**Background**
Orthopaedic workshops fit people who have lost a hand at the forearm. They order from a catalogue and fit the parts into a socket that they laminate themselves. They need a right adult myoelectric prosthetic hand with one powered movement, opening and closing. It comes as a set with glove, battery box, two muscle electrodes and leads. It is a premium product: reliability counts before cost, but cost still counts.

**Goals**
- Pinch with 60 N for a short time, and keep the grip with the power off.
- Open at least 85 mm between the bare tips, and close from there in at most 1.2 s.
- Carry 3 kg daily, and 20 kg hooked over the shut fingers in a static test.
- Close on a tapered glass without tipping it.
- Turn at the wrist at least 80° each way by the other hand, stay where it is put, and bear 5 N·m at the end of the turn.
- Pass for a natural hand at a glance.

**Constraints**
- Mates with a laminated socket for a 45 mm wrist; box and electrodes sit in windows of the socket.
- Without glove: at most 185 mm from the rear of the wrist to the fingertips in any position, and 75 mm across the knuckles.
- Whole set at most 600 g.
- 7.4 V supply, at most 15 W.
- -10 to 45 °C, sweat from the socket, a drop from 1 m.
- 2,000 sets a year.
- The maker is a precision-mechanics shop. It has no gear grinder, and two fitters assemble everything with hand tools.

## Design

### What the fingers and wrist must bear

The pinch is 60 N at the tips. The hook test puts 50 N on each finger, up to 30 mm to the side of the knuckle: 200 N × 30 mm = 6 N·m. A 3 kg load at the very tip gives 29 N × 81 mm = 2.4 N·m. The wrist sees 5 N·m.

### Where the drive fits

| Question | Taken | Alternative, and why it loses |
|---|---|---|
| Motor | Across the palm, 49 mm from plate to cap | Along the hand: motor, reducer and lock take over 40 of the 54 mm between wrist and knuckle. That leaves 13 mm for a bevel pair, overload clutch and finger gear |
| Thumb | Swings against the fingers through a link | Fixed: the fingers alone must swing 75° for 85 mm at a 70 mm radius. They would end bent 30 mm behind the knuckle and drag the glove along |
| Holding the grip | Two-way roller lock | Self-locking worm: it loses at least half the power, so the pinch falls below 35 N or the closing time doubles |
| Ring and little finger | Sprung, 11° of yield | Rigid: the first finger to touch a tapered glass pushes it over |
| Frame | Two plates | One housing: the gears would have to go in blind, which two fitters cannot do quickly |

With the motor across the palm, the axes of drive and digits are all parallel and every gear is a spur gear.

### From a small motor to 60 N

A 22 × 24.2 mm coreless motor gives 6.7 mN·m continuously and about 13.6 at 2 A. Two planetary stages of 8.4 follow, only 8.6 mm deep together, then 15:45 and 11:52 teeth. That is 1,001:1. At 7,500 rpm the fingers turn at 45° a second.

With assumed efficiencies of 0.85 and 0.8:

- lasting: (6.7 mN·m × 70.6 × 0.85 − 0.03 N·m) × 14.2 × 0.8 = 4.2 N·m
- at 2 A: 8.9 N·m

The same torque also drives the thumb. When shut, the thumb's tip meets the finger's end face, and the finger's lever is 74 mm. The thumb's is 57 mm, and it turns 1.55 times as fast, so the pinch works on 74 + 57 × 1.55 = 162 mm. With the tips 15 mm apart this falls to about 142 mm. The pinch is therefore 26 N lasting and 55 N at the limit with the tips touching, and 30 and 63 N at 15 mm.

### Holding on, and letting go before teeth break

The lock sits behind the planetary stages, where torque is still low. Springs press six rollers into 7.5° wedges between a hardened ring and ramps on the shaft, and the motor's driver pushes them free. Three rollers carry a load. When the clutch slips, each takes 0.9 N·m / (3 × 6 mm) / tan 3.75° ≈ 760 N. The wedge holds only if friction exceeds tan 3.75° = 0.066, or 0.08 at the 9.2° that scatter allows, so the grease has no solid additives.

A fall would break small teeth, so the countershaft's wheel sits on a greased bronze cone set to slip at 2.7 N·m, or 12.8 N·m at the fingers. This lies above the motor's 8.9 and the hook's 6.

### Fingers that share one pin

A cross pin 15 mm from the knuckle ties index finger, gear sector and middle finger together and drives the link. In a 60 N pinch the thumb needs 3.4 N·m. The link's lever is then 9.65 mm, so it carries 350 N in compression, on bronze bushes in both eyes. The smaller sees 350 N / (5 × 3 mm) = 23 MPa; its wear is to be tested.

Ring and little finger are riveted together and run on the knuckle shaft outside the frame. A light spring holds them forward, and a stud in a slot takes over after 11°.

### A wrist that stays put

A disc spring presses the hub's washers on the wrist disc with 590 N. At a friction of 0.1 on mean radii of 17 and 10 mm this drags with 1.6 N·m. A pin in a slot ends the turn at 90° each way and protects the leads in the hollow hub. At 5 N·m it takes 5 N·m / 11.3 mm = 440 N.

### Materials and processes at 2,000 a year

| Pieces | Material | Process, and what it asks |
|---|---|---|
| Index plate, base, wrist | 6061-T6 | Milled or turned, anodised |
| Motor plate | 5052-H32 sheet, 2.5 mm | Cut and bent; faced and reamed afterwards, since bends scatter |
| Countershaft, wheel, drive pinion, sector | 16MnCr5 | Hobbed, then a shallow case, as teeth cannot be ground |
| Planetary gears | 42CrMo4 | Hobbed; the ring broached right through |
| Clutch cone, knuckle and thumb hubs, link bushes | Phosphor bronze | Turned |
| Digit cores | 7075-T6, 4 mm | Laser cut, bores reamed |
| Link | S355, 3 mm | Laser cut, eyes finished |
| Digit sleeves, motor cap | TPU | Moulded; stretched on, no screws |
| Box, electrode cases, rear cover | ABS | Moulded with 1° draft on the outer walls of box and cases |
| Contact bars | 316 steel, silver-plated | Metal injection moulded |
| Glove | Silicone, 1.3 mm | Moulded without a seam, stripped off its core |

The main bought parts are the motor, rollers, wrapped bushes, disc springs, shims, switches, battery and plugs.

### From muscle to motor

One electrode opens the hand and the other shuts it. A controller in the wrist is to limit the motor to 2 A and brake it at stall; its firmware is still to be written. A microswitch ends the opening. The 7.4 V, 0.75 Ah pack sits in a box with a switch that cuts everything.

The motor's leads pass the plate in a silicone sleeve and run down the 7 mm bore of the hub. The three outer leads are potted into the rear bush. They lie in a loop inside the cup, so the hand can be drawn out and unplugged.

### Built up from one side

Both pivot shafts are pressed into the index plate. Shims, countershaft, lock, planetary stages and motor then stack on it from above. The plate is screwed to the base, the digits drop onto their shafts, a shim sets the countershaft's end play to 0.15 to 0.25 mm, and the motor plate closes the frame. The shafts locate that plate; its post holes have play. The outer fingers follow, held by one screw, then wrist and glove. For service, four radial screws free the hand from the cup.

### Check against the brief

| Target | Verdict |
|---|---|
| Pinch 60 N | Missed with the bare tips touching: 55 N at 2 A, though 63 N at 15 mm. The gear ratio must rise by at least a tenth, which makes closing 1.1 s; the glove's drag comes on top and is to be tested |
| Grip held without power | To be tested, with worn rollers and old grease |
| Opening 85 mm | Met: 99 mm |
| Closing 1.2 s | To be tested in the glove; 46° / 45° a second = 1.0 s |
| 3 kg daily | Drive: 2.4 of 4.2 N·m; fingers to be tested |
| 20 kg hook | To be tested; the clutch holds twice the torque |
| Tapered glass | To be tested; the outer tips yield 13 to 15 mm |
| Wrist turn 80° | Met: 90° |
| Wrist drag, and 5 N·m at the stop | To be tested |
| Natural look | To be judged on the first glove |
| 45 mm wrist, socket windows | Wrist met; box and electrodes have flanges of 1.2 and nearly 2 mm to rest on the windows' edges, to be tried in a socket |
| Length 185 mm | Met: 168 mm fully open, with the rear bush |
| Width 75 mm | Met: 67 mm over the knuckle shaft's head and end screw |
| 600 g | To be weighed; I expect 485 to 550 g |
| 7.4 V, 15 W | To be tested: 6 V × 2 A = 12 W at the motor, once the firmware holds the current |
| Climate, sweat, drop | To be tested |
| 2,000 a year, two fitters | Not costed; sixteen moulds are needed |

Weak spots that stay open:

- The frame is open, and only the glove keeps dirt out. If a dust trial stops gears or lock, the frame needs covers.
- The thumb's tail passes over the clutch wheel's teeth with 0.8 mm, or 0.4 mm with the end play of both; how far the loaded thumb bends toward them must be measured.
- The controller reads current from a shunt without an amplifier, so in coarse steps. If these can't hold 2 A, the board must get one.
- If its bridge sticks on with a full pack, 8.4 V / 1.94 Ω = 4.3 A can flow, and the grip rises until the clutch slips. A resettable fuse in the motor's line, backed by the box's 2.5 A fuse, must then save the transistors, and that must be tried.

The gravest one: the clutch is no hand release, as it needs some 160 N at a fingertip, so whoever is caught in the grip when the power fails stays caught. That need is missed: before any hand goes to a wearer it must have a release that frees the grip by hand without power, which the model that follows lacks. Where it acts has to be worked out. One turn of the lock's driver opens the fingers by 360° / 14.2 = 25°, but the gearhead shuts the driver in. A coupling between lock and fingers must hold the clutch's 12.8 N·m and still let go under the motor's 8.9. Either has to be reached through the glove, by a wearer whose other hand may be the one caught.

design.py (build123d, millimetres) builds the pieces and their assembly, and ends with product, the parts list, where each made piece names the folder of its shop programs. Its other words: bodies: what moves as one, the first standing still; joins: how the copies of a body hold; joints: a tree, each at 0 in the pose drawn; after: joints that move first; holds_by: the pair that keeps a setting, or hand, or load; lifts_off: kept on by its weight, or free to be pulled out; lifted: off the floor for this move; flexible: thin and springy; stops: copies that meet at the end of a range; loops: pins that close a linkage; couples: gears, screws, belts and cables; followers: pushed along until they touch; springs: their two ends; cables: drawn only; order: each copy with the way it comes from, and how far; show: about six seconds of the product at work; stands: false if it is held, hung or bolted down; mounted: what a wall, door or bench holds; beside: lies by the product; planet: wheels on a carrier; yearly: how many are made in a year; spec: the ratings, loads, sizes and flows of such a product; drives: what moves each axis; tools: tool points with their payload. Part 1 of 4:

FILE: design.py
"""Myoelectric prosthetic hand, right, one powered axis, with glove, battery box, two electrodes and harness.

 Hand coordinates: origin in the middle of the wrist's
rear face, y to the fingertips, x to the thumb, z across the palm to the little finger."""

import functools
import math

from build123d import *


def polar(radius, angle, about=(0, 0)):
    return (about[0] + radius * math.cos(math.radians(angle)), about[1] + radius * math.sin(math.radians(angle)))


# Fits: play comes off the shaft
RUN, SLIP, PRESS = 0.04, 0.02, 0.03
END_PLAY, CUT_PLAY = 0.15, 0.15
LEAD_IN, HUB_LEAD = 0.3, 0.2
CLEAR = {2: 2.2, 2.5: 2.7, 3: 3.2}  # ISO 273 fine
PITCH = {2: 0.4, 2.5: 0.45, 3: 0.5, 4: 0.7, 5: 0.8}

# Wrist; heights along y
WRIST_D, CUP_L, CUP_BORE = 45, 24, 41  # 45 mm wrist for a laminated socket
RIM_BORE, RIM_TOP = 32, 5.5
SEAL_ID, SEAL_CORD, SEAL_SQUEEZE, SEAL_W = 31, 1.5, 0.3, 2.1  # an O-ring 31 x 1.5 between cup and cover keeps the socket's sweat out
COVER_SPIGOT_T, COVER_SPIGOT_L = 1.2, 3
COVER_D, COVER_T, COVER_SEAT, COVER_SCREW_R = 42.7, 1.5, 43, 19
CUP_CLOCK, COVER_SCREW_ANGLE, RADIAL_Y = 10, 0, 19
RADIAL_ANGLES = (45, 135, 225, 315)
BUSH_OD, BUSH_H, BUSH_DOME = 11.5, 4.2, 2.8
BUSH_HOLE, BUSH_BORE, BUSH_LIP = 8, 4.6, (10, 1.8)  # the leads are potted into the bush, whose lip takes their pull
LOOP_R = 12.5  # inside, the leads lie in a loop, so that the hand is drawn out of the cup and unplugged
DISC_Y, DISC_T, DISC_WEB, DISC_RECESS, DISC_BORE, DISC_RELIEF = 15.5, 7.8, 3.5, 25.4, 15.6, (28, 0.2)
RADIAL_DEEP, BOARD_SCREW_DEEP = 4.8, 4
DRAG_OD, DRAG_T, DRAG_SLEEVE, DRAG_PLAY = 40, 1, 3.2, 0.06  # friction washer, with a sleeve that lines the disc's bore
THRUST_OD, THRUST_T = 25, 1.5
# DIN 2093 C 25, set by the nut to 590 N, where wear hardly changes its force. The greased faces slip at 1.6 N m and stay shut
# under a tilt of 12 N m; 0.25 further on the spring lies flat and is a hard stop
WRIST_SPRING, WRIST_SQUEEZE = (25, 12.2, 0.7, 1.6), 0.65
WRIST_NUT_D, WRIST_NUT_H = 18, 3
WRIST_TURN, STOP_R, STOP_PIN, STOP_PIN_L, STOP_SLOT, STOP_SLOT_DEEP = 90, 11.3, 4, 6, 4.5, 2.2
BASE_Y, BASE_T, BASE_EDGE = DISC_Y + DISC_T + DRAG_T, 3.2, 2.5
HUB_D, HUB_JOURNAL, HUB_THREAD, HUB_THREAD_PITCH, HUB_L, HUB_BORE = 14, 5.4, 12, 1, 10.5, 7
HUB_RELIEF, HUB_FLAT, HUB_FLAT_FROM = (10.5, 1.6), 6.1, 4.1  # the flats key the thrust washer
DECK = BASE_Y + BASE_T
POST_W, POST_L, POST_H = 5, 5, 9.5
FOOT_SCREW_X, FOOT_SCREW_Z, FOOT_SCREW_DEEP = 8, -14, 7.7
CONTROLLER_D, CONTROLLER_T, CONTROLLER_HOLE, CONTROLLER_SCREW_R, SPACER_L = 37, 1.2, 6, 15.5, 5
POWER_PITCH, SIGNAL_PITCH, SOCKET_PITCH, ELECTRODE_PITCH = 4.2, 3.6, 1.2, 1  # of the holes and sockets for wires
MOTOR_SOCKET, LIMIT_SOCKET, BATTERY_SOCKET, ELECTRODE_SOCKET = (-11, -7), (11.2, -7.2), (0, 6.6), (0, -7.9)

# Gearing: 8.4 x 8.4 x 45/15 x 52/11 = 1001 to 1; 7500 rpm at the motor gives 45 degrees a second at the fingers
HEAD_MODULE, SUN_TEETH, PLANET_TEETH, RING_TEETH, HEAD_SHIFT, PLANETS = 0.3, 10, 32, 74, 0.4, 3  # both planetary stages
FAST_MODULE, PINION_TEETH, WHEEL_TEETH, FAST_SHIFT = 0.6, 15, 45, 0.3
SLOW_MODULE, COUNTER_TEETH, SECTOR_TEETH, SLOW_SHIFT = 0.8, 11, 52, 0.45
PRESSURE_ANGLE, BACKLASH, TOPPING = 20, 0.06, 0.1  # in modules; pinions under 12 teeth are topped, so that their tips keep a land

# Axes
MOTOR = (0, 45)
COUNTER = (0, MOTOR[1] + FAST_MODULE * (PINION_TEETH + WHEEL_TEETH) / 2)
KNUCKLE_ANGLE = 134
KNUCKLE = polar(SLOW_MODULE * (COUNTER_TEETH + SECTOR_TEETH) / 2, KNUCKLE_ANGLE, COUNTER)
THUMB = (23, 78)
CRANK = polar(15, 62.5)  # the cross pin, from the knuckle
TAIL = polar(12.5, -105)  # the link pin, from the thumb's pivot
SHUT, OPEN = -9, 37  # tips touching, and 99 mm apart

# Index plate
INDEX_Z, INDEX_T, PAD_T, EAR_R = -18, 3, 5.7, 5.3
FOOT_W, FOOT_H, FOOT_T = 29, 7, 8  # inside, the foot runs on as a cradle for the gearhead
INDEX_WAIST = [(15.5, 55), (-14.5, 50)]
INDEX_CROTCH = [(14.5, 84.5, -5), (4, 103, -25), (-8, 86, -5)]
STEP_D, STEP_DEEP = 16, 1.2
LUG_D, LUG_R, LUG_ANGLE = 5.5, 9.5, -75  # opening stop
INSIDE_R = 3.5

# Motor plate, cranked toward the thumb
PLATE_Z, PLATE_T, PLATE_W, PLATE_GAP = 11, 2.5, 34, 0.2
PLATE_WAIST, PLATE_NECK, KNUCKLE_EAR_R, THUMB_EAR_R = (-17, 55), (-8, 84.5, -4), 6, 5
CRANK_FROM, CRANK_DROP, CRANK_ANGLE, CRANK_R, K_FACTOR = 9.5, 11, 55, 2.5, 0.38
CRANK_WIDE, CRANK_NARROW = (-16.5, 11), (-9, 5.3)
EAR_FACING = 0.3  # the ear is bent this much deeper and then faced, which takes the bends' scatter out of the plates' spacing
POST_HOLE = 2.9  # wide: the two pivot shafts locate the plate, and the post screws only clamp it
WIRE_HOLE, WIRE_HOLE_D = (-14.5, 30.6), 2.6
WIRE_SLEEVE = (2, 4.5)  # bore and length of the sleeve that guards the motor's leads in that hole

# Bearing plugs and bearings
PLUG_HEAD_D, PLUG_HEAD_T, PLUG_THREAD, PLUG_PITCH, PLUG_RELIEF = 13.4, 0.9, 12, 0.5, (11.3, 0.9)
PLUG_PIN_R, PLUG_PIN_D = 3.9, 1.4
BEARING_ID, BEARING_OD, BEARING_W = 4, 5.5, 3  # ISO 3547 wrapped bush, good for 1.7 kN; it carries 450 N when the clutch slips
BEARING_SEAT = 3.3  # deeper than the longest bush, which is pressed in flush
JOURNAL_D, JOURNAL_L = BEARING_ID - 0.03, 3.3
# The shafts' shoulders run on greased shim rings DIN 988. The countershaft's upper one is picked from 0.1 to 1 with a feeler gauge, for an
# end play of 0.15 to 0.25
SHIM, SHIM_T, SETTING_SHIM_T, COUNTER_PLAY = (8, 4.06), 0.3, 0.5, 0.2

# Drive; heights along z
MOTOR_D, MOTOR_L, MOTOR_Z, MOTOR_BOSS = 22, 24.2, 4.5, (7, 1)  # a 2224 coreless motor
MOTOR_SHAFT, MOTOR_FLAT, MOTOR_SHAFT_L, MOTOR_SCREW_R, MOTOR_SCREW_DEEP = 1.5, 0.5, 3.5, 6, 3.7
MOTOR_WAY = MOTOR_D + 0.5  # through the plate and the flange
MOTOR_TABS = [polar(7, 180), polar(7, 270)]
HEAD_R, EAR_AT, EAR_ANGLE, EAR_D, HEAD_SCREW_DEEP = 12.2, 13.2, -20, 4.6, 5.5  # the gearhead's outline and its two ears
MOUNT_WALL, MOUNT_RIM, MOUNT_SINK, RING_BORE, RING_SPIGOT = 1.5, 1.2, 4.7, 21.5, 0.6
# Gearhead and backlock are packed with a lithium grease without solid additives. Five gaps give the two stages 0.5 of end play
PLANET_W, CARRIER_T, HEAD_PLAY, HEAD_WASHER = 2, 2.1, 0.1, (21.2, 5, 0.3)
PLANET_PIN, PLANET_PIN_L, PLANET_PIN_PRESS = 3, 4, 0.02  # hardened and ground bearing rollers, pressed into the carriers
PLANET_BORE = PLANET_PIN + 0.03  # ground; the pins are bought, so the play is in the bore
SUN_RELIEF = (5, 0.5)  # in the carrier, under the motor's shaft and pinion
MOTOR_FLAT_L, MOTOR_PINION_W, MOTOR_PINION_GAP = 2.4, 2.5, 0.3  # the pinion is glued on against a gauge at the motor's boss
FLANGE_D, FLANGE_T, FLANGE_SCREW_R, SPIGOT_D, SPIGOT_L = 34.4, 3, 15, 24.3, 4
SPIGOT_GROOVE = (23.8, 1.2, 1.5)  # diameter, start and width: the soft cap sinks in behind its edge
FLANGE_ANGLES = (45, 135, 225, 315)
FLANGE_RELIEF = (15, 1.2)  # clears the bearing plug's head
CAP_D, CAP_H, CAP_WALL, CAP_EDGE, CAP_DRAFT, CAP_NOTCH = 26.6, 14.8, 1.3, 1.6, 0.7, (5.6, 3)
WIRE_ANGLE, WIRE_SLOT = 217, (3.2, 3.4)
LOCK_Z, LOCK_PILOT, LOCK_BORE, LOCK_RECESS = -11.7, 16, 12, 19.4  # two-way roller backlock
LOCK_RELIEFS = [(8.7, -7.3), (11, -5.4)]  # flats that clear the clutch's springs and nut: distance from the axis, and top
# Three pairs of rollers are sprung apart into wedges between the ring and ground ramps on the shaft. The springs take up scatter and wear:
# 0.02 either way gives a wedge of 5.3 to 9.2 degrees, which still locks. At the clutch's slip a roller carries 770 N
ROLLER_D, ROLLER_L, ROLLER_EDGE, ROLLER_PAIRS, WEDGE = 2.5, 4, 0.2, 3, 7.5
LOCK_DISC_T, LOCK_DISC_PLAY, LOCK_CAM_D, LOCK_SPRING_FLAT = 1.4, 0.03, 7.5, 3.2
LOCK_SPRING_D, LOCK_WIRE, LOCK_SPRING_TURNS, LOCK_SPRING_FREE = 1.7, 0.2, 4, 2.8  # 0.6 N
# The driver's prongs meet the rollers after 4 degrees and push them out of their wedges; after 9 its slot takes the shaft's tongue
DRIVER_D, DRIVER_FLANGE_D, PRONG_W, PRONG_L, PRONG_FROM = 11.7, 19, 1.6, 3.8, 3.95
DRIVER_SLOT, TONGUE, DRIVER_PLAY = (6.5, 3), (5.8, 2.7, 2), 9
SEAT_D, SEAT_FLAT, PINION_W = 5, 2, 3

# Countershaft and slip clutch. A greased bronze cone and washer grip the hardened wheel with 450 N, set by the nut, and slip at 2.7 N m:
# 12.8 N m at the fingers. The motor gives 2.1 N m here at most
COUNTER_D, COUNTER_TEETH_Z = 6, (-1.7, 4.7)
CLUTCH_Z, CONE_D, CONE_ANGLE, CONE_L, CLUTCH_L = -14.7, 16.5, 10, 2.6, 9.6
CLUTCH_THREAD, CLUTCH_PITCH, CLUTCH_FLAT, CLUTCH_THREAD_FROM, CLUTCH_NUT = 9, 0.75, 3.8, 5, (11, 2)
WHEEL_W, WHEEL_L, WHEEL_BOSS_D, PRESSURE_T = 2.5, 3, 19, 1
CLUTCH_SPRING, CLUTCH_SPRINGS, CLUTCH_SQUEEZE = (18, 9.2, 0.7, 1.2), 3, 0.275  # DIN 2093 B 18 in series: 0.1 of wear costs a tenth
SECTOR_T, SECTOR_FIRST, SECTOR_PITCHES, SECTOR_HUB_R, SECTOR_WINDOW = 6, -6, 9, 6.3, (12.5, -60, 7)
SECTOR_HEEL = (16.3, -97, 2)  # a smooth heel shows behind the frame, and keeps the glove off the teeth
SECTOR_GROOVE = (14.4, -45, 8, 1.5)  # radius, end, width and depth: it clears the limit switch's nuts

# Digits. A sleeve is a row of stations (point on the back, point on the pad side; the other way round for the thumb), from the digit's pivot
CORE_T, INDEX_CORE_Z, FINGER_PITCH, ROOT_R = 4, -12, 16.5, 6.3
FINGER_Z = [INDEX_CORE_Z + k * FINGER_PITCH for k in range(4)]
SLEEVE_W, SLEEVE_EDGE, SLEEVE_WALL, SLEEVE_TIP, THUMB_TIP, TIP_WALL = 9.4, 3.4, 1.5, 1.1, 2.2, 2.3
SLEEVES = {
    "index": [((-6, 7), (12.6, 4)), ((-4.7, 17), (12.5, 16)), ((-3.5, 24), (11.3, 23)), ((1.5, 40.5), (13, 35.5)), ((26, 60), (28, 51)),
              ((47.5, 66), (43.5, 55))],
    "middle": [((1, 32), (13, 29.5)), ((3.5, 41.5), (15, 37)), ((28, 62), (30.5, 53.5)), ((48.5, 67), (45, 56.5))],
    "ring": [((0, 31), (13.5, 29)), ((24, 57), (28, 49)), ((45.5, 63), (42.5, 52))],
    "little": [((0, 27.5), (13.5, 25)), ((20.5, 47.5), (24.5, 39)), ((40.5, 54.5), (37.5, 43.5))],
    "thumb": [((-1.5, 8.5), (9, -5.5)), ((7, 15.5), (17.5, 5.5)), ((18.5, 29.5), (29, 24)), ((20.7, 33), (31.5, 29.5)), ((21.5, 36.5), (32.5, 35)),
              ((22.5, 45.5), (32.7, 47.5)), ((26.5, 52.5), (32.3, 55))],
}
SLEEVE_BEAD = [(0, 0.5), (1.3, 0.5), (3, 0)]  # on back and pad at the mouth: distance from it, and height
SLEEVE_NOTCH = {"index": 7.2, "thumb": 8.6}
SLEEVE_WINDOW, COLLAR_WINDOW = 7, 9
CRANK_EYE_R, TAIL_R, HEEL_L, HEEL_R = 4.1, 4.75, 11, 1.5
TAIL_HEEL = polar(16.2, -100)  # carries the thumb's back on to the waist of the frame
KNUCKLE_D, KNUCKLE_HUB_D, KNUCKLE_COLLAR_D = 6, 8, 10
THUMB_D, THUMB_HUB_D, THUMB_COLLAR_D, THUMB_SPIGOT = 6, 8, 9.5, (4.5, 1.8)
THUMB_CORE_Z = -11.4  # the tail sweeps over the clutch wheel, and clears it with the end play of both
DOME_D, DOME_H = 10.5, 4.2
SHAFT_THREAD_DEEP = 7.5
# The cross pin's M5 end draws middle finger and sector against the shoulder of its journal: 5 kN on 15 mm2 of steel
PIN_D, CRANK_JOURNAL, PIN_COLLAR_D, PIN_FLATS, PIN_END_L, PIN_THREAD_L, PIN_SCREW_DEEP = 5, 7, 8.5, 7, 4.8, 6.3, 5
TAIL_PITCH, TAIL_RELIEF, TAIL_COLLAR_D = 0.5, (4.3, 0.9), 8  # the link pin is screwed into the thumb
LINK_Z, LINK_T, LINK_W, LINK_EYE_R, LINK_SAG = -5, 3, 6, 4.75, 2.5
LINK_BUSH_D, CRANK_BUSH_D, LINK_CRANK_R = 6.5, 8.5, 5.75  # greased bronze bushes in both eyes
CLIP = (3.2, 7, 0.6)  # DIN 6799
RIVET_D, RIVET_ANGLE, RIVETS = 2.5, 75, (11.3, 22.8)
RIVET_HOLE = 2.6
FINGER_SPACER_D = 8

# Ring and little finger yield to what is held, against a spring of 0.12 N m, until their slot meets the stud on the cross pin
YIELD, STUD_D, STUD_END_D, STUD_SHOULDER, STUD_SLOT, STUD_EYE_R = 11, 8, 4, 19.2, 4.2, 4.3
STUD_FLATS, STUD_FLATS_L, STUD_THREAD_DEEP = 7, 4.5, 6
COIL_WIRE, COIL_R, COIL_PITCH, COIL_TURNS, COIL_Z, COIL_WOUND = 1.2, 5.2, 1.4, 3, 15.2, 30
COIL_LEG, COIL_HOOK, COIL_HOOK_R, COIL_HOOK_AT = 13.5, 3, 1.8, 11

# Limit switch, pressed by the middle finger's cam at full opening
LIMIT_AT, LIMIT_ANGLE, LIMIT_PITCH = (-12.4, 68), 44, 6.5
LIMIT_HOLE = 2.6  # wide, so that the switch is set to the cam before its screws are tightened
LIMIT_SIZE, LIMIT_BELOW, LIMIT_BORE, LIMIT_TAB_L = (12.8, 6.5, 5.8), 1.5, 2.1, 3.5
LIMIT_PLUNGER, LIMIT_TRAVEL, LIMIT_PRESSED, LIMIT_TABS = (-1.5, 5.9, 1.6), 0.7, 0.6, (-5.08, 0, 5.08)
CAM_R = 2

# Battery box; x along it from the cable end
BOX_AT, BOX_ANGLE = (86.5, -56.5), -33
BOX_L, BOX_W, BOX_H, BOX_CORNER, FACE_T = 94, 41, 16, 4.5, 2.6
TUB_INSET, BOX_WALL, DRAFT, SHUT_OFF = 1.2, 1.5, 1, 3
TUB_H = BOX_H - FACE_T
LID_FROM, LID_TO, LID_W, SEAM = 18, 81, 34, 0.2
LID_T, NAIL_SLOT, LID_BORDER = 1.7, (1.1, 12), (1, 0.3)
LEDGE, TAB_Y, TAB_W, TAB_L, TAB_T = 1.2, 8, 6, 2.2, 1.3
LID_OPEN, LID_ROCK = 72, 0.3  # how far the lid tilts, and how far below its top edge it turns
LIP_L, LIP_W, LIP_T, LIP_ROOT, LIP_LAND = 1.4, 20, 1.5, 2.8, 0.4
LATCH_L, LATCH_W, LATCH_TRAVEL, LATCH_RIB, LATCH_LEAD = 3.6, 28, 1.7, (1, 0.6), 0.7
LEAD_SLOPE = math.tan(math.radians(30))  # of the lead-ins on lid and latch, from the upright
WING_L, WING_W, WING_Z, LATCH_WALL_Z = 8, 33, 11.6, 9.5
LATCH_SPRING_D, LATCH_WIRE, LATCH_SPRING_TURNS, LATCH_SPRING_FREE, LATCH_SPRING_Z = 3.2, 0.4, 8, 8.9, 11.6  # 3 N
RIB_T = 1.1
BOX_SCREWS = [(7.5, 12.6), (7.5, -12.6), (88.7, 9), (88.7, -9)]
PILLAR_D, PILLAR_H, PILLAR_BORE, BOSS_D, BOSS_PILOT, BOX_SCREW_HOLE = 7, 3.7, 4.6, 4.4, 1.7, 2.5
SWITCH_X, SWITCH_SIZE, SWITCH_LEVER, SWITCH_TRAVEL, SWITCH_PINS = 7.2, (12.7, 6.9, 8), (4, 3, 4), 4, (-4.7, 0, 4.7)
LAMP_AT, LAMP_D = (13.2, -13.8), 3
LEAD_PORT, LEAD_Y, PINCH_X, PINCH_GAP = (3.4, 3.6, 3.4), -2.4, 5.1, 0.7  # a rib pinches the lead against the board
PACK_FROM, PACK_SIZE, PACK_PLAY = 22.5, (54, 32, 11.6), 0.4
PACK_KEY, PULL_TAB = (4, 5, 5), (16, 12, 0.2, 0.9)  # a rib enters the notch in one corner of the pack; a tab lifts it out
PAD_FROM, PAD_SIZE = 24, (8, 20, 1.7)  # foam that holds the pack down, and lifts the lid when it is unlatched
SWITCH_BOARD, SWITCH_BOARD_T = (3.4, 19.6, 33.6), 1.6
CONTACT_X, CONTACT_SIZE, CONTACT_PITCH = 17.3, (4.2, 9, 5), 5
SWITCH_HOLE, LAMP_HOLE, CONTACT_HOLE, LAMP_PITCH = 1.6, 0.9, 1, 2.54
SWITCH_BOARD_PADS = [(12.8, -4.7 + POWER_PITCH * k) for k in range(2)]

# Electrodes
ELECTRODES = [((75, -109.2), -11), ((68.2, -133.4), -14.5)]
CASE_L, CASE_W, CASE_H, CASE_CORNER, CASE_EDGE, CASE_WALL = 31, 20.5, 8, 5.5, 1.6, 1.5
BACK_T, WINGS, BACK_LIP = 1.5, (19.5, 24.4), (1, 1)
BAR_L, BAR_W, BAR_H, BAR_PITCH, BAR_SEAT = 12.8, 4.6, 2.6, 10.6, 0.4
STEM_D, STEM_L, STEM_HOLE, STEM_PAD_HOLE = 1.6, 3.4, 1.7, 1.8
AMPLIFIER, AMPLIFIER_T, AMPLIFIER_GAP = (27, 16.6, 3.8), 1, 0.6
TRIMMER_AT, TRIMMER_HOLE, LEAD_NOTCH = (7, 5), 3, (2.8, 0.7)  # the lead is sealed into its notch with glue
STOPPER_HEAD, STOPPER_STEM = (5, 0.5), (3.3, 2)  # shuts the trimmer's hole against sweat
AMPLIFIER_PADS = [(-10.4 + SIGNAL_PITCH * k, 5.4) for k in range(3)]

# Inline plugs: where each pair joins, and the way to its socket's cable
PLUGS = [((49.5, -16.5), -37), ((51.5, -39), -17)]
POWER_PLUG = ((20.7, -57), -90)
BOOT_T, SOCKET_L, PLUG_L, POWER_L, TAIL_L, TAIL_D = 6.4, 18, 15, 14, 12, 4.6
LEAD_BOOT_W, POWER_PLUG_W, POWER_SOCKET_W = 9.4, 8, 6
LEAD_W, CORE_D, CORE_PITCH = 2.2, 0.9, 1  # the flat leads, and their cores where they part
NOSE_L, NOSE_T, LEAD_NOSE_W, POWER_NOSE_W = 5, 3, 5.4, 3.4

# Glove, in hand coordinates: it is formed over the hand with its fingers opened 13 degrees, the middle of their travel, and its cuff goes
# over the socket. Its skin is drawn smooth over a net of sections. Palm, little finger and inside follow a hand's anatomy
GLOVE_AT, GLOVE_YAW, GLOVE_PITCH, GLOVE_ROLL = (154, 10.7, 34.2), 13, 7, 128
GLOVE_WALL = 1.3
CUFF_Y, CUFF_LEAN = -52.5, 4  # the cuff is square to the forearm, which leans toward palm and little finger
# Forearm and palm: y, x and z of the middle, thickness, breadth, fullness, arch, rise toward the palm, height of tendons and knuckles
GLOVE_ROWS = [(-80, -14.5, -2, 78.5, 82, 2, 0, 0, 0), (-50, -11.5, 0.5, 71.5, 78, 2, 0, 0, 0), (-22, -8.5, 2.5, 63.5, 74.5, 2, 0, 0, 0),
              (2, -7.5, 5, 59.5, 72, 2, 0, 0, 0), (20, -6.5, 5.5, 56, 71.5, 2.1, 0, 0, 0), (38, -7, 6.5, 53, 69.5, 2.4, 0, 0, 0),
              (56, -8.5, 11.5, 49.5, 71, 2.7, 0, 0, 0.6), (74, -13, 13.5, 39, 73, 3, 1.5, 0, 1.2), (88, -15.5, 13.5, 32, 72, 3.5, 5, 1, 3),
              (102, -19, 14.5, 25, 69, 4, 10, 2, 0.5)]
GLOVE_COLUMNS, KNUCKLE_ROW, THENAR_ROWS, THENAR_COLUMNS = 12, 8, (4, 8), (18, 23)  # three columns to a finger, on the back and on the palm
# Fingers: x and z of the knuckle, three bones (length, angle), half the depth and half the width
GLOVE_FINGERS = [(-17, -11, [(36, 78), (22, 70), (21, 64)], 11.5, 8.6), (-21, 7, [(35, 83), (29, 58), (20, 45)], 11, 7.8),
                 (-21, 24, [(32, 77), (25, 56), (20, 40)], 9, 7.4), (-16.5, 40.5, [(30, 80), (19, 57), (18, 40)], 8.5, 7)]
# Along each finger, counted in bones: back, pad and width as shares of those. The joints stand out on the back and fold in on the pad side
FINGER_FLESH = {0.62: (1.05, 1.08, 1), 0.86: (0.95, 1.02, 0.96), 1: (1.08, 0.83, 1.02), 1.14: (0.91, 0.92, 0.97), 1.55: (0.85, 0.91, 0.92),
                1.88: (0.77, 0.83, 0.91), 2: (0.84, 0.74, 0.95), 2.15: (0.76, 0.85, 0.92), 2.5: (0.67, 0.88, 0.92), 2.82: (0.58, 0.62, 0.76),
                2.98: (0.38, 0.25, 0.42)}
# Thumb: point on the back, point on the pad side, z and half the width. The first three pad points make the round web
GLOVE_THUMB = [((29, 42), (11.5, 87), -7, 13), ((43.5, 64), (24, 88), -8.5, 12.5), ((50.5, 82.5), (34, 95.5), -9.5, 10.5),
               ((60.5, 95.5), (40.5, 105), -9.5, 10), ((65, 104.5), (43, 113), -9.5, 10.5), ((65.5, 113), (46.5, 120.5), -9.5, 9.5),
               ((67.5, 121.5), (51.5, 127.5), -9.5, 8), ((69, 127.5), (61, 129.5), -9, 4.5)]
THUMB_WEB, THUMB_JOINT, THUMB_NAIL, FINGER_NAIL = 1, 4, 6, 2.68
NAIL_L, NAIL_SHARE, NAIL_CORNER, NAIL_H = 11, 0.7, 3.5, 0.4
# Creases at a joint, on its back and on its pad side: each one's slant, and how far it runs round the digit
CREASE_W, CREASE_DEEP = 0.6, 0.3
MIDDLE_CREASES, END_CREASES = ([(-8, 0.75), (0, 0.9), (8, 0.75)], [(0, 0.8)]), ([(0, 0.6)], [(0, 0.7)])
THUMB_CREASES, WEB_CREASES = ([(-12, 1.4), (2, 1.3)], [(0, 0.5)]), ([], [(-9, 0.5), (-4, 0.6)])

UP = (Align.CENTER, Align.CENTER, Align.MIN)
DOWN = (Align.CENTER, Align.CENTER, Align.MAX)
FROM_X = (Align.MIN, Align.CENTER)
ON_EDGE = (Align.MIN, Align.CENTER, Align.MIN)


# ---------------------------------------------------------------- sketches that several pieces use

def belt(corners):
    """The outline that a belt takes anticlockwise round corners (x, y) and rounds (x, y, radius); a negative radius is hollow."""
    rounds = [(Vector(c[0], c[1]), c[2] if len(c) > 2 else 0) for c in corners]
    runs = []
    for (a, ra), (b, rb) in zip(rounds, rounds[1:] + rounds[:1]):
        way = (b - a).normalized().rotate(Axis.Z, math.degrees(math.asin((ra - rb) / (b - a).length)))
        out = Vector(way.Y, -way.X)
        runs.append((a + out * ra, b + out * rb, way))
    with BuildSketch(mode=Mode.PRIVATE) as outline:
        with BuildLine():
            for (start, end, way), (following, _, _) in zip(runs, runs[1:] + runs[:1]):
                Line(start, end)
                if (following - end).length > 1e-6:
                    TangentArc(end, following, tangent=way)
        make_face()
    return outline.sketch


def round_corners(sketch, places, radius):
    """The sketch with the corner nearest to each place rounded."""
    with BuildSketch(mode=Mode.PRIVATE) as rounded:
        add(sketch)
        fillet([rounded.vertices().sort_by_distance((*place[:2], 0))[0] for place in places], radius)
    return rounded.sketch


def tip_radius(module, count, shift):
    return module * (count / 2 + 1 + shift - TOPPING * (count < 12))


def teeth(module, count, shift, ring_bore=None):
    """An involute spur gear with a tooth on +x; with ring_bore, the hollow of a ring gear, with a gap there."""
    pitch_r, pressure = module * count / 2, math.radians(PRESSURE_ANGLE)
    base_r, tip_r, root_r = pitch_r * math.cos(pressure), tip_radius(module, count, shift), pitch_r - module * (1.25 - shift)
    thick = module * (math.pi / 2 + 2 * shift * math.tan(pressure) - BACKLASH)
    if ring_bore:
        tip_r, root_r, thick = tip_r + module / 4, ring_bore / 2, thick + 2 * module * BACKLASH

    def half(radius):
        roll = math.acos(min(base_r / radius, 1))
        return math.degrees(thick / 2 / pitch_r + math.tan(pressure) - pressure - math.tan(roll) + roll)

    foot_r = max(base_r, root_r)
    radii = [foot_r + (tip_r - foot_r) * (k / 4) ** 1.5 for k in range(5)]
    with BuildSketch(mode=Mode.PRIVATE) as gear:
        with BuildLine():
            for angle in (360 * k / count for k in range(count)):
                for side in (-1, 1):
                    Spline(*[polar(r, angle + side * half(r)) for r in radii])
                    if foot_r > root_r:
                        Line(polar(root_r, angle + side * half(foot_r)), polar(foot_r, angle + side * half(foot_r)))
                CenterArc((0, 0), tip_r, angle - half(tip_r), 2 * half(tip_r))
                CenterArc((0, 0), root_r, angle + half(foot_r), 360 / count - 2 * half(foot_r))
        make_face()
    return gear.sketch


def flatted(diameter, flat, flats=1):
    """A circle with a flat on +x, or on both sides."""
    with BuildSketch(mode=Mode.PRIVATE) as section:
        Circle(diameter / 2)
        with PolarLocations(flat, flats):
            Rectangle(diameter, diameter, align=FROM_X, mode=Mode.SUBTRACT)
    return section.sketch


def two_flats(flat, start, end):
    """What the mill takes off a round piece for a flat on each side."""
    with BuildPart(mode=Mode.PRIVATE) as scrap:
        with BuildSketch(Plane.XY.offset(start)):
            with PolarLocations(flat, 2):
                Rectangle(flat, 4 * flat, align=FROM_X)
        extrude(amount=end - start)
    return scrap.part


def stepped(steps, start=0.0, lead=LEAD_IN):
    """The outline (radius, z) of a shaft from steps (diameter, end), with a chamfer at both ends and a taper onto a press seat."""
    points, z = [], start
    for diameter, end in steps:
        if points and 0 < points[-1][0] - diameter / 2 < 0.1:
            points[-1] = (points[-1][0], z - 2 * LEAD_IN)
        points += [(diameter / 2, z), (diameter / 2, end)]
        z = end
    (r0, z0), (r1, z1) = points[0], points[-1]
    return [(r0 - lead, z0), (r0, z0 + lead), *points[1:-1], (r1, z1 - lead), (r1 - lead, z1)]


def section(outline, bore=0.0, lead=LEAD_IN):
    """The half section to revolve about z: an outline (radius, z) closed by the axis, or by a bore with chamfered mouths."""
    z0, z1, r = outline[0][1], outline[-1][1], bore / 2
    inside = [(r + lead, z1), (r, z1 - lead), (r, z0 + lead), (r + lead, z0)] if bore and lead else [(r, z1), (r, z0)]
    with BuildSketch(Plane.XZ, mode=Mode.PRIVATE) as half:
        Polygon(*outline, *inside, align=None)
    return half.sketch


def washer(outside, inside, thick):
    with BuildPart() as ring:
        with BuildSketch():
            Circle(outside / 2)
            Circle(inside / 2, mode=Mode.SUBTRACT)
        extrude(amount=thick)
    return ring.part


def led_bore(diameter, length, from_below=False, lead=LEAD_IN):
    """A bore from z = 0 up, with a lead-in on the side where its shaft enters."""
    r = diameter / 2
    with BuildPart(mode=Mode.PRIVATE) as bore:
        revolve(section([(r + lead, 0), (r, lead), (r, length)] if from_below else [(r, 0), (r, length - lead), (r + lead, length)]), Axis.Z)
    return bore.part


def drilled_depth(size, deep):
    return deep + 3 * PITCH[size]


def blind_thread(size, deep):
    """A tapped hole down from z = 0, with the tap drill running on below it."""
    core, drilled = size - PITCH[size], drilled_depth(size, deep)
    with BuildPart(mode=Mode.PRIVATE) as hole:
        with BuildSketch(Plane.XZ):
            Polygon((0, -drilled - 0.3 * core), (core / 2, -drilled), (core / 2, -deep), (size / 2, -deep), (size / 2, 0), (0, 0), align=None)
        revolve(axis=Axis.Z)
    return hole.part


# ---------------------------------------------------------------- wrist (each piece's z runs along the hand's y)

SEAL_BORE = SEAL_ID + 2 * SEAL_CORD
COVER_SPIGOT_D = SEAL_ID + 2 * SEAL_SQUEEZE


def make_wrist_cup():
    with BuildPart() as cup:
        revolve(section(stepped([(WRIST_D, CUP_L)]), RIM_BORE, 0), Axis.Z)
        Cylinder(COVER_SEAT / 2, COVER_T, align=UP, mode=Mode.SUBTRACT)
        with Locations((0, 0, COVER_T)):
            add(led_bore(SEAL_BORE, SEAL_W, True), mode=Mode.SUBTRACT)
        with Locations((0, 0, RIM_TOP)):
            Cylinder(CUP_BORE / 2, CUP_L, align=UP, mode=Mode.SUBTRACT)
        chamfer(cup.edges().group_by(Axis.Z)[-1].sort_by(SortBy.RADIUS)[0], LEAD_IN)
        with PolarLocations(COVER_SCREW_R, 2, COVER_SCREW_ANGLE):
            Cylinder(2 / 2, RIM_TOP, align=UP, mode=Mode.SUBTRACT)  # M2
        with Locations(*[Rot(0, 0, a) * Pos(WRIST_D / 2, 0, RADIAL_Y) * Rot(0, 90, 0) for a in RADIAL_ANGLES]):
            Cylinder(CLEAR[3] / 2, WRIST_D - CUP_BORE, align=DOWN, mode=Mode.SUBTRACT)
    return cup.part


def make_rear_cover():
    with BuildPart() as cover:
        with BuildSketch():
            Circle(COVER_D / 2)
            Circle(BUSH_HOLE / 2, mode=Mode.SUBTRACT)
            with PolarLocations(COVER_SCREW_R, 2, COVER_SCREW_ANGLE):
                Circle(CLEAR[2] / 2, mode=Mode.SUBTRACT)
        extrude(amount=COVER_T)
        spigot = [(COVER_SPIGOT_D / 2, COVER_T), *stepped([(COVER_SPIGOT_D, COVER_T + COVER_SPIGOT_L)])[2:]]
        revolve(section(spigot, COVER_SPIGOT_D - 2 * COVER_SPIGOT_T, 0), Axis.Z)
    return cover.part


def make_cable_bush():
    """From the cover's inner face."""
    with BuildPart() as bush:
        with Locations((0, 0, -COVER_T)):
            Cylinder(BUSH_OD / 2, BUSH_H, align=DOWN)
        fillet(bush.edges().sort_by(Axis.Z)[0], BUSH_DOME)
        Cylinder(BUSH_HOLE / 2, COVER_T, align=DOWN)  # the groove that the cover sits in
        Cone(BUSH_LIP[0] / 2, BUSH_HOLE / 2 - LEAD_IN, BUSH_LIP[1], align=UP)
        Hole(BUSH_BORE / 2)
    return bush.part


STOP_SLOT_HALF = WRIST_TURN - math.degrees((STOP_SLOT - STOP_PIN) / 2 / STOP_R)


def stop_slot():
    with BuildSketch(mode=Mode.PRIVATE) as slot:
        SlotArc(Edge.make_circle(STOP_R, start_angle=-STOP_SLOT_HALF - CUP_CLOCK, end_angle=STOP_SLOT_HALF - CUP_CLOCK), STOP_SLOT)
    return slot.sketch


def make_wrist_disc():
    with BuildPart() as disc:
        revolve(section(stepped([(CUP_BORE - RUN, DISC_T)])), Axis.Z)
        Cylinder(DISC_RECESS / 2, DISC_T - DISC_WEB, align=UP, mode=Mode.SUBTRACT)
        add(led_bore(DISC_BORE, DISC_T - DISC_RELIEF[1]), mode=Mode.SUBTRACT)
        with Locations((0, 0, DISC_T)):
            Cylinder(DISC_RELIEF[0] / 2, DISC_RELIEF[1], align=DOWN, mode=Mode.SUBTRACT)  # the washer bears outside the slot
        with BuildSketch(Plane.XY.offset(DISC_T)):
            add(stop_slot())
        extrude(amount=-STOP_SLOT_DEEP, mode=Mode.SUBTRACT)
        with Locations(*[Rot(0, 0, a) * Pos(CUP_BORE / 2, 0, RADIAL_Y - DISC_Y) * Rot(0, 90, 0) for a in RADIAL_ANGLES]):
            add(blind_thread(3, RADIAL_DEEP), mode=Mode.SUBTRACT)
        with Locations(*[Location((0, side * CONTROLLER_SCREW_R, 0), (180, 0, 0)) for side in (1, -1)]):
            add(blind_thread(2, BOARD_SCREW_DEEP), mode=Mode.SUBTRACT)
    return disc.part


DRAG_OUTLINE = [*stepped([(DISC_BORE - DRAG_PLAY, 0), (DRAG_OD, DRAG_T)], -DRAG_SLEEVE, HUB_LEAD)[:4], (DRAG_OD / 2, DRAG_T)]
DRAG_KEY = STOP_PIN + 0.1


def make_friction_washer():
    """The hub centres it and the stop pin takes it along, so it slides on the disc only."""
    with BuildPart() as ring:
        revolve(section(DRAG_OUTLINE, HUB_D, HUB_LEAD), Axis.Z)
        with Locations((STOP_R, 0)):
            Hole(DRAG_KEY / 2)
    return ring.part


def make_thrust_washer():
    """Keyed to the hub, so that the spring and the nut never turn on each other."""
    with BuildPart() as ring:
        Cylinder(THRUST_OD / 2, THRUST_T, align=UP)
        extrude(flatted(HUB_D + 2 * CUT_PLAY, HUB_FLAT + CUT_PLAY, 2), THRUST_T, mode=Mode.SUBTRACT)
    return ring.part


POST_X, POST_SCREW_H = polar(FLANGE_SCREW_R, FLANGE_ANGLES[-1], (0, MOTOR[1] - BASE_Y))
POSTS = [(side * POST_X, POST_L / 2 - PLATE_Z) for side in (1, -1)]
FOOT_SCREWS = [(side * FOOT_SCREW_X, -FOOT_SCREW_Z) for side in (1, -1)]
FOOT_SINK = 6.9  # ISO 10642 M3
HUB_OUTLINE = [*stepped([(HUB_THREAD, -HUB_JOURNAL - HUB_RELIEF[1]), (HUB_RELIEF[0], -HUB_JOURNAL)], -HUB_L, 2 * LEAD_IN)[:4],
               (HUB_RELIEF[0] / 2, -HUB_JOURNAL),
               *stepped([(HUB_D - RUN, 0), (WRIST_D, BASE_T)], -HUB_JOURNAL, HUB_LEAD)[:3],
               (WRIST_D / 2 - LEAD_IN, 0), (WRIST_D / 2, LEAD_IN), (WRIST_D / 2, BASE_T)]


def make_base():
    with BuildPart() as base:
        revolve(section(HUB_OUTLINE, HUB_BORE), Axis.Z)
        fillet(base.edges().group_by(Axis.Z)[-1].sort_by(SortBy.RADIUS)[-1], BASE_EDGE)
        add(two_flats(HUB_FLAT, -HUB_JOURNAL, -HUB_FLAT_FROM), mode=Mode.SUBTRACT)
        with BuildSketch(Plane.XY.offset(BASE_T)):
            with Locations(*POSTS):
                Rectangle(POST_W, POST_L)
        extrude(amount=POST_H)
        with Locations(*[Location((x, y, POST_SCREW_H), (90, 0, 0)) for x, y in POSTS]):
            Cylinder(2.5 / 2, POST_L, mode=Mode.SUBTRACT)  # M2.5
        with Locations(*[Location((x, y, 0), (180, 0, 0)) for x, y in FOOT_SCREWS]):
            CounterSinkHole(CLEAR[3] / 2, FOOT_SINK / 2, BASE_T, 90)
        with Locations((STOP_R, 0, 0)):
            Cylinder((STOP_PIN - PRESS) / 2, BASE_T, align=UP, mode=Mode.SUBTRACT)
    return base.part


def make_controller_board():
    with BuildPart() as board:
        with BuildSketch():
            Circle(CONTROLLER_D / 2)
            Circle(CONTROLLER_HOLE / 2, mode=Mode.SUBTRACT)
            with PolarLocations(CONTROLLER_SCREW_R, 2, 90):
                Circle(CLEAR[2] / 2, mode=Mode.SUBTRACT)
        extrude(amount=CONTROLLER_T)
    return board.part


# ---------------------------------------------------------------- frame (the plates' origin lies on the hand's axis)

LUG = polar(LUG_R, LUG_ANGLE, KNUCKLE)
HEAD_EARS = [polar(side * EAR_AT, EAR_ANGLE) for side in (1, -1)]
HEAD_SCREWS = [(MOTOR[0] + x, MOTOR[1] + y) for x, y in HEAD_EARS]


def index_outline():
    outline = belt([(-FOOT_W / 2, DECK), (FOOT_W / 2, DECK), (FOOT_W / 2, DECK + FOOT_H), INDEX_WAIST[0], (*THUMB, EAR_R), *INDEX_CROTCH,
                    (*KNUCKLE, EAR_R), INDEX_WAIST[1]])
    return round_corners(outline, INDEX_WAIST, 2 * INSIDE_R)


def index_levels():
    """What stands on the plate's inner face: (outline, height above the outer face)."""
    with BuildSketch(mode=Mode.PRIVATE) as pads:
        add(belt([(*KNUCKLE, EAR_R - 0.5), (*LUG, LUG_D / 2)]))
        with Locations(THUMB):
            Circle(EAR_R - 0.5)
    with BuildSketch(mode=Mode.PRIVATE) as tall:
        add(index_outline())
        with Locations(Location(MOTOR, EAR_ANGLE) * Pos(0, EAR_D / 2)):
            Rectangle(4 * FOOT_W, 2 * FOOT_W, align=(Align.CENTER, Align.MIN), mode=Mode.SUBTRACT)
        with Locations(MOTOR):
            Circle(LOCK_PILOT / 2, mode=Mode.SUBTRACT)  # centres the gearhead on the plug's thread
        with Locations(LUG):
            Circle(LUG_D / 2)
    return [(pads.sketch, PAD_T), (tall.sketch, FOOT_T)]


def make_index_plate():
    with BuildPart() as plate:
        extrude(index_outline(), INDEX_T)
        for outline, height in index_levels():
            extrude(outline, height)
        with Locations(THUMB):
            Cylinder(STEP_D / 2, STEP_DEEP, align=UP, mode=Mode.SUBTRACT)
        for place, diameter, face in ((KNUCKLE, KNUCKLE_D, 0), (THUMB, THUMB_D, STEP_DEEP)):
            with Locations((*place, face)):
                add(led_bore(diameter, PAD_T, True), mode=Mode.SUBTRACT)
        with Locations(MOTOR, COUNTER):
            Cylinder(PLUG_THREAD / 2, INDEX_T, align=UP, mode=Mode.SUBTRACT)
        with Locations(*[(*place, FOOT_T) for place in HEAD_SCREWS]):
            add(blind_thread(2, HEAD_SCREW_DEEP), mode=Mode.SUBTRACT)
        with Locations(*[Location((side * FOOT_SCREW_X, DECK, FOOT_SCREW_Z - INDEX_Z), (90, 0, 0)) for side in (1, -1)]):
            add(blind_thread(3, FOOT_SCREW_DEEP), mode=Mode.SUBTRACT)
    return plate.part


CRANK_WAY = math.degrees(math.atan2(THUMB[1] - COUNTER[1], THUMB[0] - COUNTER[0]))
CRANK_FRAME = Pos(*COUNTER) * Rot(0, 0, CRANK_WAY) * Pos(CRANK_FROM, 0)  # on the first bend, x toward the thumb's pivot
BEND_L = math.radians(CRANK_ANGLE) * (CRANK_R + K_FACTOR * PLATE_T)
BEND_RUN, BEND_RISE = polar(2 * CRANK_R + PLATE_T, CRANK_ANGLE - 90, (0, 2 * CRANK_R + PLATE_T))
SLANT_L = (CRANK_DROP + EAR_FACING - BEND_RISE) / math.sin(math.radians(CRANK_ANGLE))
CRANK_RUN = polar(SLANT_L, CRANK_ANGLE)[0] + BEND_RUN
EAR_L = math.dist(THUMB, COUNTER) - CRANK_FROM - CRANK_RUN
LIMIT_FRAME = Pos(*LIMIT_AT) * Rot(0, 0, LIMIT_ANGLE)
LIMIT_SCREWS = [polar(side * LIMIT_PITCH / 2, LIMIT_ANGLE, LIMIT_AT) for side in (1, -1)]
FLANGE_SCREWS = [polar(FLANGE_SCREW_R, a, MOTOR) for a in FLANGE_ANGLES]
PLATE_HOLES = [(MOTOR, MOTOR_WAY), (COUNTER, PLUG_THREAD), (WIRE_HOLE, WIRE_HOLE_D), *[(p, LIMIT_HOLE) for p in LIMIT_SCREWS],
               *[(p, 2.5) for p in FLANGE_SCREWS[:2]], *[(p, POST_HOLE) for p in FLANGE_SCREWS[2:]]]
PLATE_SEATS = [((*KNUCKLE, 0), KNUCKLE_D), ((*THUMB, -CRANK_DROP), THUMB_SPIGOT[0])]  # reamed in one jig after bending


def motor_plate_outline():
    ends = [tuple((CRANK_FRAME * Pos(0, across)).position)[:2] for across in CRANK_WIDE]
    outline = belt([(-PLATE_W / 2, DECK + PLATE_GAP), (PLATE_W / 2, DECK + PLATE_GAP), *ends, PLATE_NECK, (*KNUCKLE, KNUCKLE_EAR_R), PLATE_WAIST])
    return round_corners(outline, [PLATE_WAIST], 2 * INSIDE_R)


def ear_outline():
    return belt([(0, CRANK_NARROW[0]), (EAR_L, 0, THUMB_EAR_R), (0, CRANK_NARROW[1])])


def make_motor_plate():
    def across(frame, along):
        """The sheet's section at that length along the crank, which narrows evenly."""
        low, high = (a + (b - a) * along / (2 * BEND_L + SLANT_L) for a, b in zip(CRANK_WIDE, CRANK_NARROW))
        return frame * Face(Wire.make_polygon([(0, low, 0), (0, high, 0), (0, high, PLATE_T), (0, low, PLATE_T)]))

    def bent(frame, centre, angle):
        return frame * Pos(0, 0, centre) * Rot(0, angle, 0) * Pos(0, 0, -centre)

    slant = bent(CRANK_FRAME, -CRANK_R, CRANK_ANGLE) * Pos(SLANT_L, 0)
    ear = bent(slant, PLATE_T + CRANK_R, -CRANK_ANGLE)
    down = [across(bent(CRANK_FRAME, -CRANK_R, CRANK_ANGLE * k / 4), BEND_L * k / 4) for k in range(5)]
    level = [across(bent(slant, PLATE_T + CRANK_R, -CRANK_ANGLE * k / 4), BEND_L + SLANT_L + BEND_L * k / 4) for k in range(5)]
    with BuildPart() as plate:
        extrude(motor_plate_outline(), PLATE_T)
        for sections in (down, [down[-1], level[0]], level):
            loft(sections)
        extrude(ear * ear_outline(), PLATE_T)
        split(bisect_by=Plane.XY.offset(-CRANK_DROP))
        for place, diameter in PLATE_HOLES:
            with Locations(place):
                Cylinder(diameter / 2, 2 * CRANK_DROP, mode=Mode.SUBTRACT)
        for place, diameter in PLATE_SEATS:
            with Locations(place):
                add(led_bore(diameter, PLATE_T, True, HUB_LEAD), mode=Mode.SUBTRACT)
    return plate.part


PLUG_OUTLINE = stepped([(PLUG_HEAD_D, 0), (PLUG_RELIEF[0], PLUG_RELIEF[1]), (PLUG_THREAD, INDEX_T)], -PLUG_HEAD_T)
PLUG_FLOOR = INDEX_T - BEARING_SEAT


def make_bearing_plug():
    with BuildPart() as plug:
        revolve(section(PLUG_OUTLINE), Axis.Z)
        with Locations((0, 0, PLUG_FLOOR)):
            add(led_bore(BEARING_OD, BEARING_SEAT, lead=HUB_LEAD), mode=Mode.SUBTRACT)
        with PolarLocations(PLUG_PIN_R, 2):
            Cylinder(PLUG_PIN_D / 2, 2 * INDEX_T, mode=Mode.SUBTRACT)  # for a pin spanner
    return plug.part


PAD_Z = INDEX_Z + PAD_T
EAR_Z = PLATE_Z - CRANK_DROP
KNUCKLE_SHAFT_L = FINGER_Z[3] + CORE_T + 2 * END_PLAY - INDEX_Z
THUMB_SHAFT_Z = INDEX_Z + STEP_DEEP
KNUCKLE_SHAFT = stepped([(DOME_D, 0), (KNUCKLE_D + PRESS, PAD_T - END_PLAY), (KNUCKLE_D - RUN, KNUCKLE_SHAFT_L)], -DOME_H)[2:]

THUMB_SHAFT = stepped([(DOME_D, 0), (THUMB_D + PRESS, PAD_T - STEP_DEEP - END_PLAY), (THUMB_D - RUN, EAR_Z - THUMB_SHAFT_Z),
                       (THUMB_SPIGOT[0] - RUN, EAR_Z + THUMB_SPIGOT[1] - THUMB_SHAFT_Z)], -DOME_H)[2:]


def headed_shaft(outline, thread):
    with BuildPart() as shaft:
        with BuildSketch(Plane.XZ):
            with BuildLine():
                Polyline(*outline, (0, outline[-1][1]), (0, -DOME_H), (DOME_D / 2 - DOME_H, -DOME_H))
                TangentArc((DOME_D / 2 - DOME_H, -DOME_H), outline[0], tangent=(1, 0))
            make_face()
        revolve(axis=Axis.Z)
        with Locations((0, 0, outline[-1][1])):
            add(blind_thread(thread, SHAFT_THREAD_DEEP), mode=Mode.SUBTRACT)
    return shaft.part


def make_knuckle_shaft():
    return headed_shaft(KNUCKLE_SHAFT, 4)


def make_thumb_shaft():
    return headed_shaft(THUMB_SHAFT, 3)


# ---------------------------------------------------------------- drive

FLANGE_Z = PLATE_Z + PLATE_T
GROOVE_FROM = FLANGE_T + SPIGOT_GROOVE[1]
GROOVE_TO = GROOVE_FROM + SPIGOT_GROOVE[2]
FLANGE_OUTLINE = stepped([(FLANGE_D, FLANGE_T), (SPIGOT_D, GROOVE_FROM), (SPIGOT_GROOVE[0], GROOVE_TO), (SPIGOT_D, FLANGE_T + SPIGOT_L)])


def make_motor_flange():
    with BuildPart() as flange:
        revolve(section(FLANGE_OUTLINE, MOTOR_WAY, HUB_LEAD), Axis.Z)
        with PolarLocations(FLANGE_SCREW_R, len(FLANGE_ANGLES), FLANGE_ANGLES[0]):
            Cylinder(CLEAR[2.5] / 2, FLANGE_T, align=UP, mode=Mode.SUBTRACT)
        with Locations((0, COUNTER[1] - MOTOR[1])):
            Cylinder(FLANGE_RELIEF[0] / 2, FLANGE_RELIEF[1], align=UP, mode=Mode.SUBTRACT)
    return flange.part


def cap_room():
    with BuildPart(mode=Mode.PRIVATE) as room:
        radius, high = CAP_D / 2 - CAP_WALL, CAP_H - CAP_WALL  # stretched over the spigot
        revolve(section([(radius + LEAD_IN, 0), (radius, LEAD_IN), (radius - high * math.tan(math.radians(CAP_DRAFT)), high)]), Axis.Z)
        fillet(room.edges().sort_by(Axis.Z)[-1], 0.5)
    return room.part


def cap_notches():
    with BuildPart(mode=Mode.PRIVATE) as notches:
        with BuildSketch():
            with PolarLocations(FLANGE_SCREW_R - 1, len(FLANGE_ANGLES), FLANGE_ANGLES[0]):
                Rectangle(CAP_NOTCH[0], CAP_NOTCH[0])
        extrude(amount=CAP_NOTCH[1], taper=SHUT_OFF)
    return notches.part


def wire_slot():
    with BuildPart(mode=Mode.PRIVATE) as slot:
        with BuildSketch(Plane.XY.offset(CAP_H + 1)):
            with PolarLocations(CAP_D / 2, 1, WIRE_ANGLE):
                RectangleRounded(2 * WIRE_SLOT[0] + 1, WIRE_SLOT[0], 1)
        extrude(amount=-WIRE_SLOT[1] - 1, taper=SHUT_OFF)
    return slot.part


def make_motor_cap():
    with BuildPart() as cap:
        with BuildSketch():
            Circle(CAP_D / 2)
        extrude(amount=CAP_H, taper=CAP_DRAFT)
        fillet(cap.edges().sort_by(Axis.Z)[-1], CAP_EDGE)
        for cut in (cap_room(), cap_notches(), wire_slot()):
            add(cut, mode=Mode.SUBTRACT)
    return cap.part


HEAD_RATIO, ORBIT = 1 + RING_TEETH / SUN_TEETH, HEAD_MODULE * (SUN_TEETH + PLANET_TEETH) / 2
PLANET_ANGLES = [360 * k / PLANETS for k in range(PLANETS)]
MOUNT_Z, STAGE_L = MOTOR_Z - MOUNT_WALL, PLANET_W + CARRIER_T + 2 * HEAD_PLAY
HEAD_WASHER_Z = MOUNT_Z - HEAD_WASHER[2]
CARRIER_Z, DRIVER_Z = HEAD_WASHER_Z - STAGE_L, HEAD_WASHER_Z - 2 * STAGE_L  # the undersides of the two carriers
CRADLE_Z, LOCK_TOP = INDEX_Z + FOOT_T, DRIVER_Z + CARRIER_T - 2 * HEAD_PLAY
RING_Z, RING_TOP = LOCK_TOP - RING_SPIGOT, MOUNT_Z + RING_SPIGOT
HEAD_D = 2 * EAR_AT + EAR_D


def head_outline():
    return belt([(*HEAD_EARS[0], EAR_D / 2), (0, 0, HEAD_R), (*HEAD_EARS[1], EAR_D / 2), (0, 0, HEAD_R)])


def head_section():
    with BuildSketch(mode=Mode.PRIVATE) as plan:
        add(head_outline())
        with Locations(*HEAD_EARS):
            Circle(CLEAR[2] / 2, mode=Mode.SUBTRACT)
    return plan.sketch


MOUNT_L = MOUNT_WALL + MOUNT_RIM
MOUNT_OUTLINE = stepped([(RING_BORE - RUN, RING_SPIGOT), (HEAD_D + 1, MOUNT_L)], 0, HUB_LEAD)


def make_motor_mount():
    """The motor is screwed to it by its face and centred by its boss; the spigot centres both in the ring gear."""
    with BuildPart() as mount:
        revolve(section(MOUNT_OUTLINE), Axis.Z)
        extrude(head_section(), MOUNT_L, mode=Mode.INTERSECT)
        add(led_bore(MOTOR_BOSS[0], MOUNT_WALL, lead=HUB_LEAD), mode=Mode.SUBTRACT)
        with Locations((0, 0, MOUNT_WALL)):
            Cylinder(MOTOR_WAY / 2, MOUNT_RIM, align=UP, mode=Mode.SUBTRACT)
        with Locations(*[Location(polar(MOTOR_SCREW_R, a)) * Rot(180, 0, 0) for a in PLANET_ANGLES]):
            CounterSinkHole(CLEAR[2] / 2, MOUNT_SINK / 2, MOUNT_WALL, 90)
    return mount.part


def make_gearhead_washer():
    """The first stage's planets run against it, clear of the mount and its screws."""
    return washer(*HEAD_WASHER)


def ring_teeth():
    return teeth(HEAD_MODULE, RING_TEETH, -HEAD_SHIFT, RING_BORE).rotate(Axis.Z, 180 / RING_TEETH)


def make_ring_gear():
    with BuildPart() as ring:
        with BuildSketch():
            add(head_section())
            add(ring_teeth(), mode=Mode.SUBTRACT)
        extrude(amount=RING_TOP - RING_Z)
    return ring.part


def sun_teeth():
    return teeth(HEAD_MODULE, SUN_TEETH, HEAD_SHIFT)


MOTOR_PINION_BORE = (MOTOR_SHAFT + SLIP, MOTOR_FLAT + SLIP / 2)
SUN_TOP = CARRIER_T - SUN_RELIEF[1]
SUN_L = SUN_TOP + PLANET_W - HEAD_PLAY


def make_motor_pinion():
    with BuildPart() as pinion:
        with BuildSketch():
            add(sun_teeth())
            add(flatted(*MOTOR_PINION_BORE), mode=Mode.SUBTRACT)
        extrude(amount=MOTOR_PINION_W)
    return pinion.part


def make_sun_pinion():
    """Its upper end is pressed into the carrier by its teeth."""
    with BuildPart() as pinion:
        extrude(sun_teeth(), SUN_L)
    return pinion.part


def make_planet():
    with BuildPart() as planet:
        extrude(teeth(HEAD_MODULE, PLANET_TEETH, -HEAD_SHIFT), PLANET_W)
        add(led_bore(PLANET_BORE, PLANET_W, True, HUB_LEAD), mode=Mode.SUBTRACT)
    return planet.part


PLANET_SEATS, PLANET_SEAT_D = [polar(ORBIT, a) for a in PLANET_ANGLES], PLANET_PIN - PLANET_PIN_PRESS
CARRIER_D = RING_BORE - 2 * HEAD_PLAY
SUN_TIP_R = tip_radius(HEAD_MODULE, SUN_TEETH, HEAD_SHIFT)


def sun_seat():
    with BuildSketch(mode=Mode.PRIVATE) as seat:
        add(sun_teeth())
        scale(by=1 - PRESS / 2 / SUN_TIP_R)
    return seat.sketch


def make_planet_carrier():
    with BuildPart() as carrier:
        with BuildSketch():
            Circle(CARRIER_D / 2)
            add(sun_seat(), mode=Mode.SUBTRACT)
        extrude(amount=CARRIER_T)
        with Locations((0, 0, SUN_TOP)):
            Cylinder(SUN_RELIEF[0] / 2, SUN_RELIEF[1], align=UP, mode=Mode.SUBTRACT)
        with Locations(*PLANET_SEATS):
            add(led_bore(PLANET_SEAT_D, CARRIER_T, lead=HUB_LEAD), mode=Mode.SUBTRACT)
    return carrier.part


LOCK_L, LOCK_FLOOR = LOCK_TOP - LOCK_Z, DRIVER_Z - HEAD_PLAY - LOCK_Z
LOCK_OUTLINE = stepped([(LOCK_PILOT - RUN, CRADLE_Z - LOCK_Z), (HEAD_D + 1, RING_Z - LOCK_Z), (RING_BORE - RUN, LOCK_L)], 0, HUB_LEAD)


def make_lock_ring():
    """The gearhead's foot: its pilot stands in the index plate's cradle, and its spigot centres the ring gear."""
    with BuildPart() as ring:
        revolve(section(LOCK_OUTLINE), Axis.Z)
        extrude(head_section(), LOCK_L, mode=Mode.INTERSECT)
        add(led_bore(LOCK_BORE, LOCK_FLOOR, lead=HUB_LEAD), mode=Mode.SUBTRACT)
        add(led_bore(LOCK_BORE, LOCK_FLOOR, True, HUB_LEAD), mode=Mode.SUBTRACT)
        with Locations((0, 0, LOCK_FLOOR)):
            Cylinder(LOCK_RECESS / 2, LOCK_L, align=UP, mode=Mode.SUBTRACT)
        for flat, top in LOCK_RELIEFS:
            with Locations((0, flat + HEAD_R / 2)):
                Box(HEAD_D, HEAD_R, top - LOCK_Z, align=UP, mode=Mode.SUBTRACT)
    return ring.part


ROLLER_Z, ROLLER_ORBIT, ROLLER_ANGLE = LOCK_Z + LOCK_DISC_T, (LOCK_BORE - ROLLER_D) / 2, 90 / ROLLER_PAIRS
PAIR_ANGLES = [360 * k / ROLLER_PAIRS for k in range(ROLLER_PAIRS)]
ROLLER_X, ROLLER_Y = polar(ROLLER_ORBIT, ROLLER_ANGLE)
RAMP = polar(ROLLER_ORBIT, WEDGE)[0] - ROLLER_D / 2
RAMP_ANGLES = [a + side * (ROLLER_ANGLE - WEDGE) for a in PAIR_ANGLES for side in (1, -1)]
LOCK_SPRING_L = 2 * ROLLER_Y - ROLLER_D
DRIVER_OUTLINE = [*stepped([(DRIVER_D, 0), (DRIVER_FLANGE_D, CARRIER_T)], -PRONG_L)[:4], (DRIVER_FLANGE_D / 2, CARRIER_T)]


def prongs():
    with BuildSketch(mode=Mode.PRIVATE) as plan:
        with PolarLocations(PRONG_FROM, ROLLER_PAIRS, 2 * ROLLER_ANGLE):
            Rectangle(LOCK_BORE / 2 - PRONG_FROM, PRONG_W, align=FROM_X)
    return plan.sketch
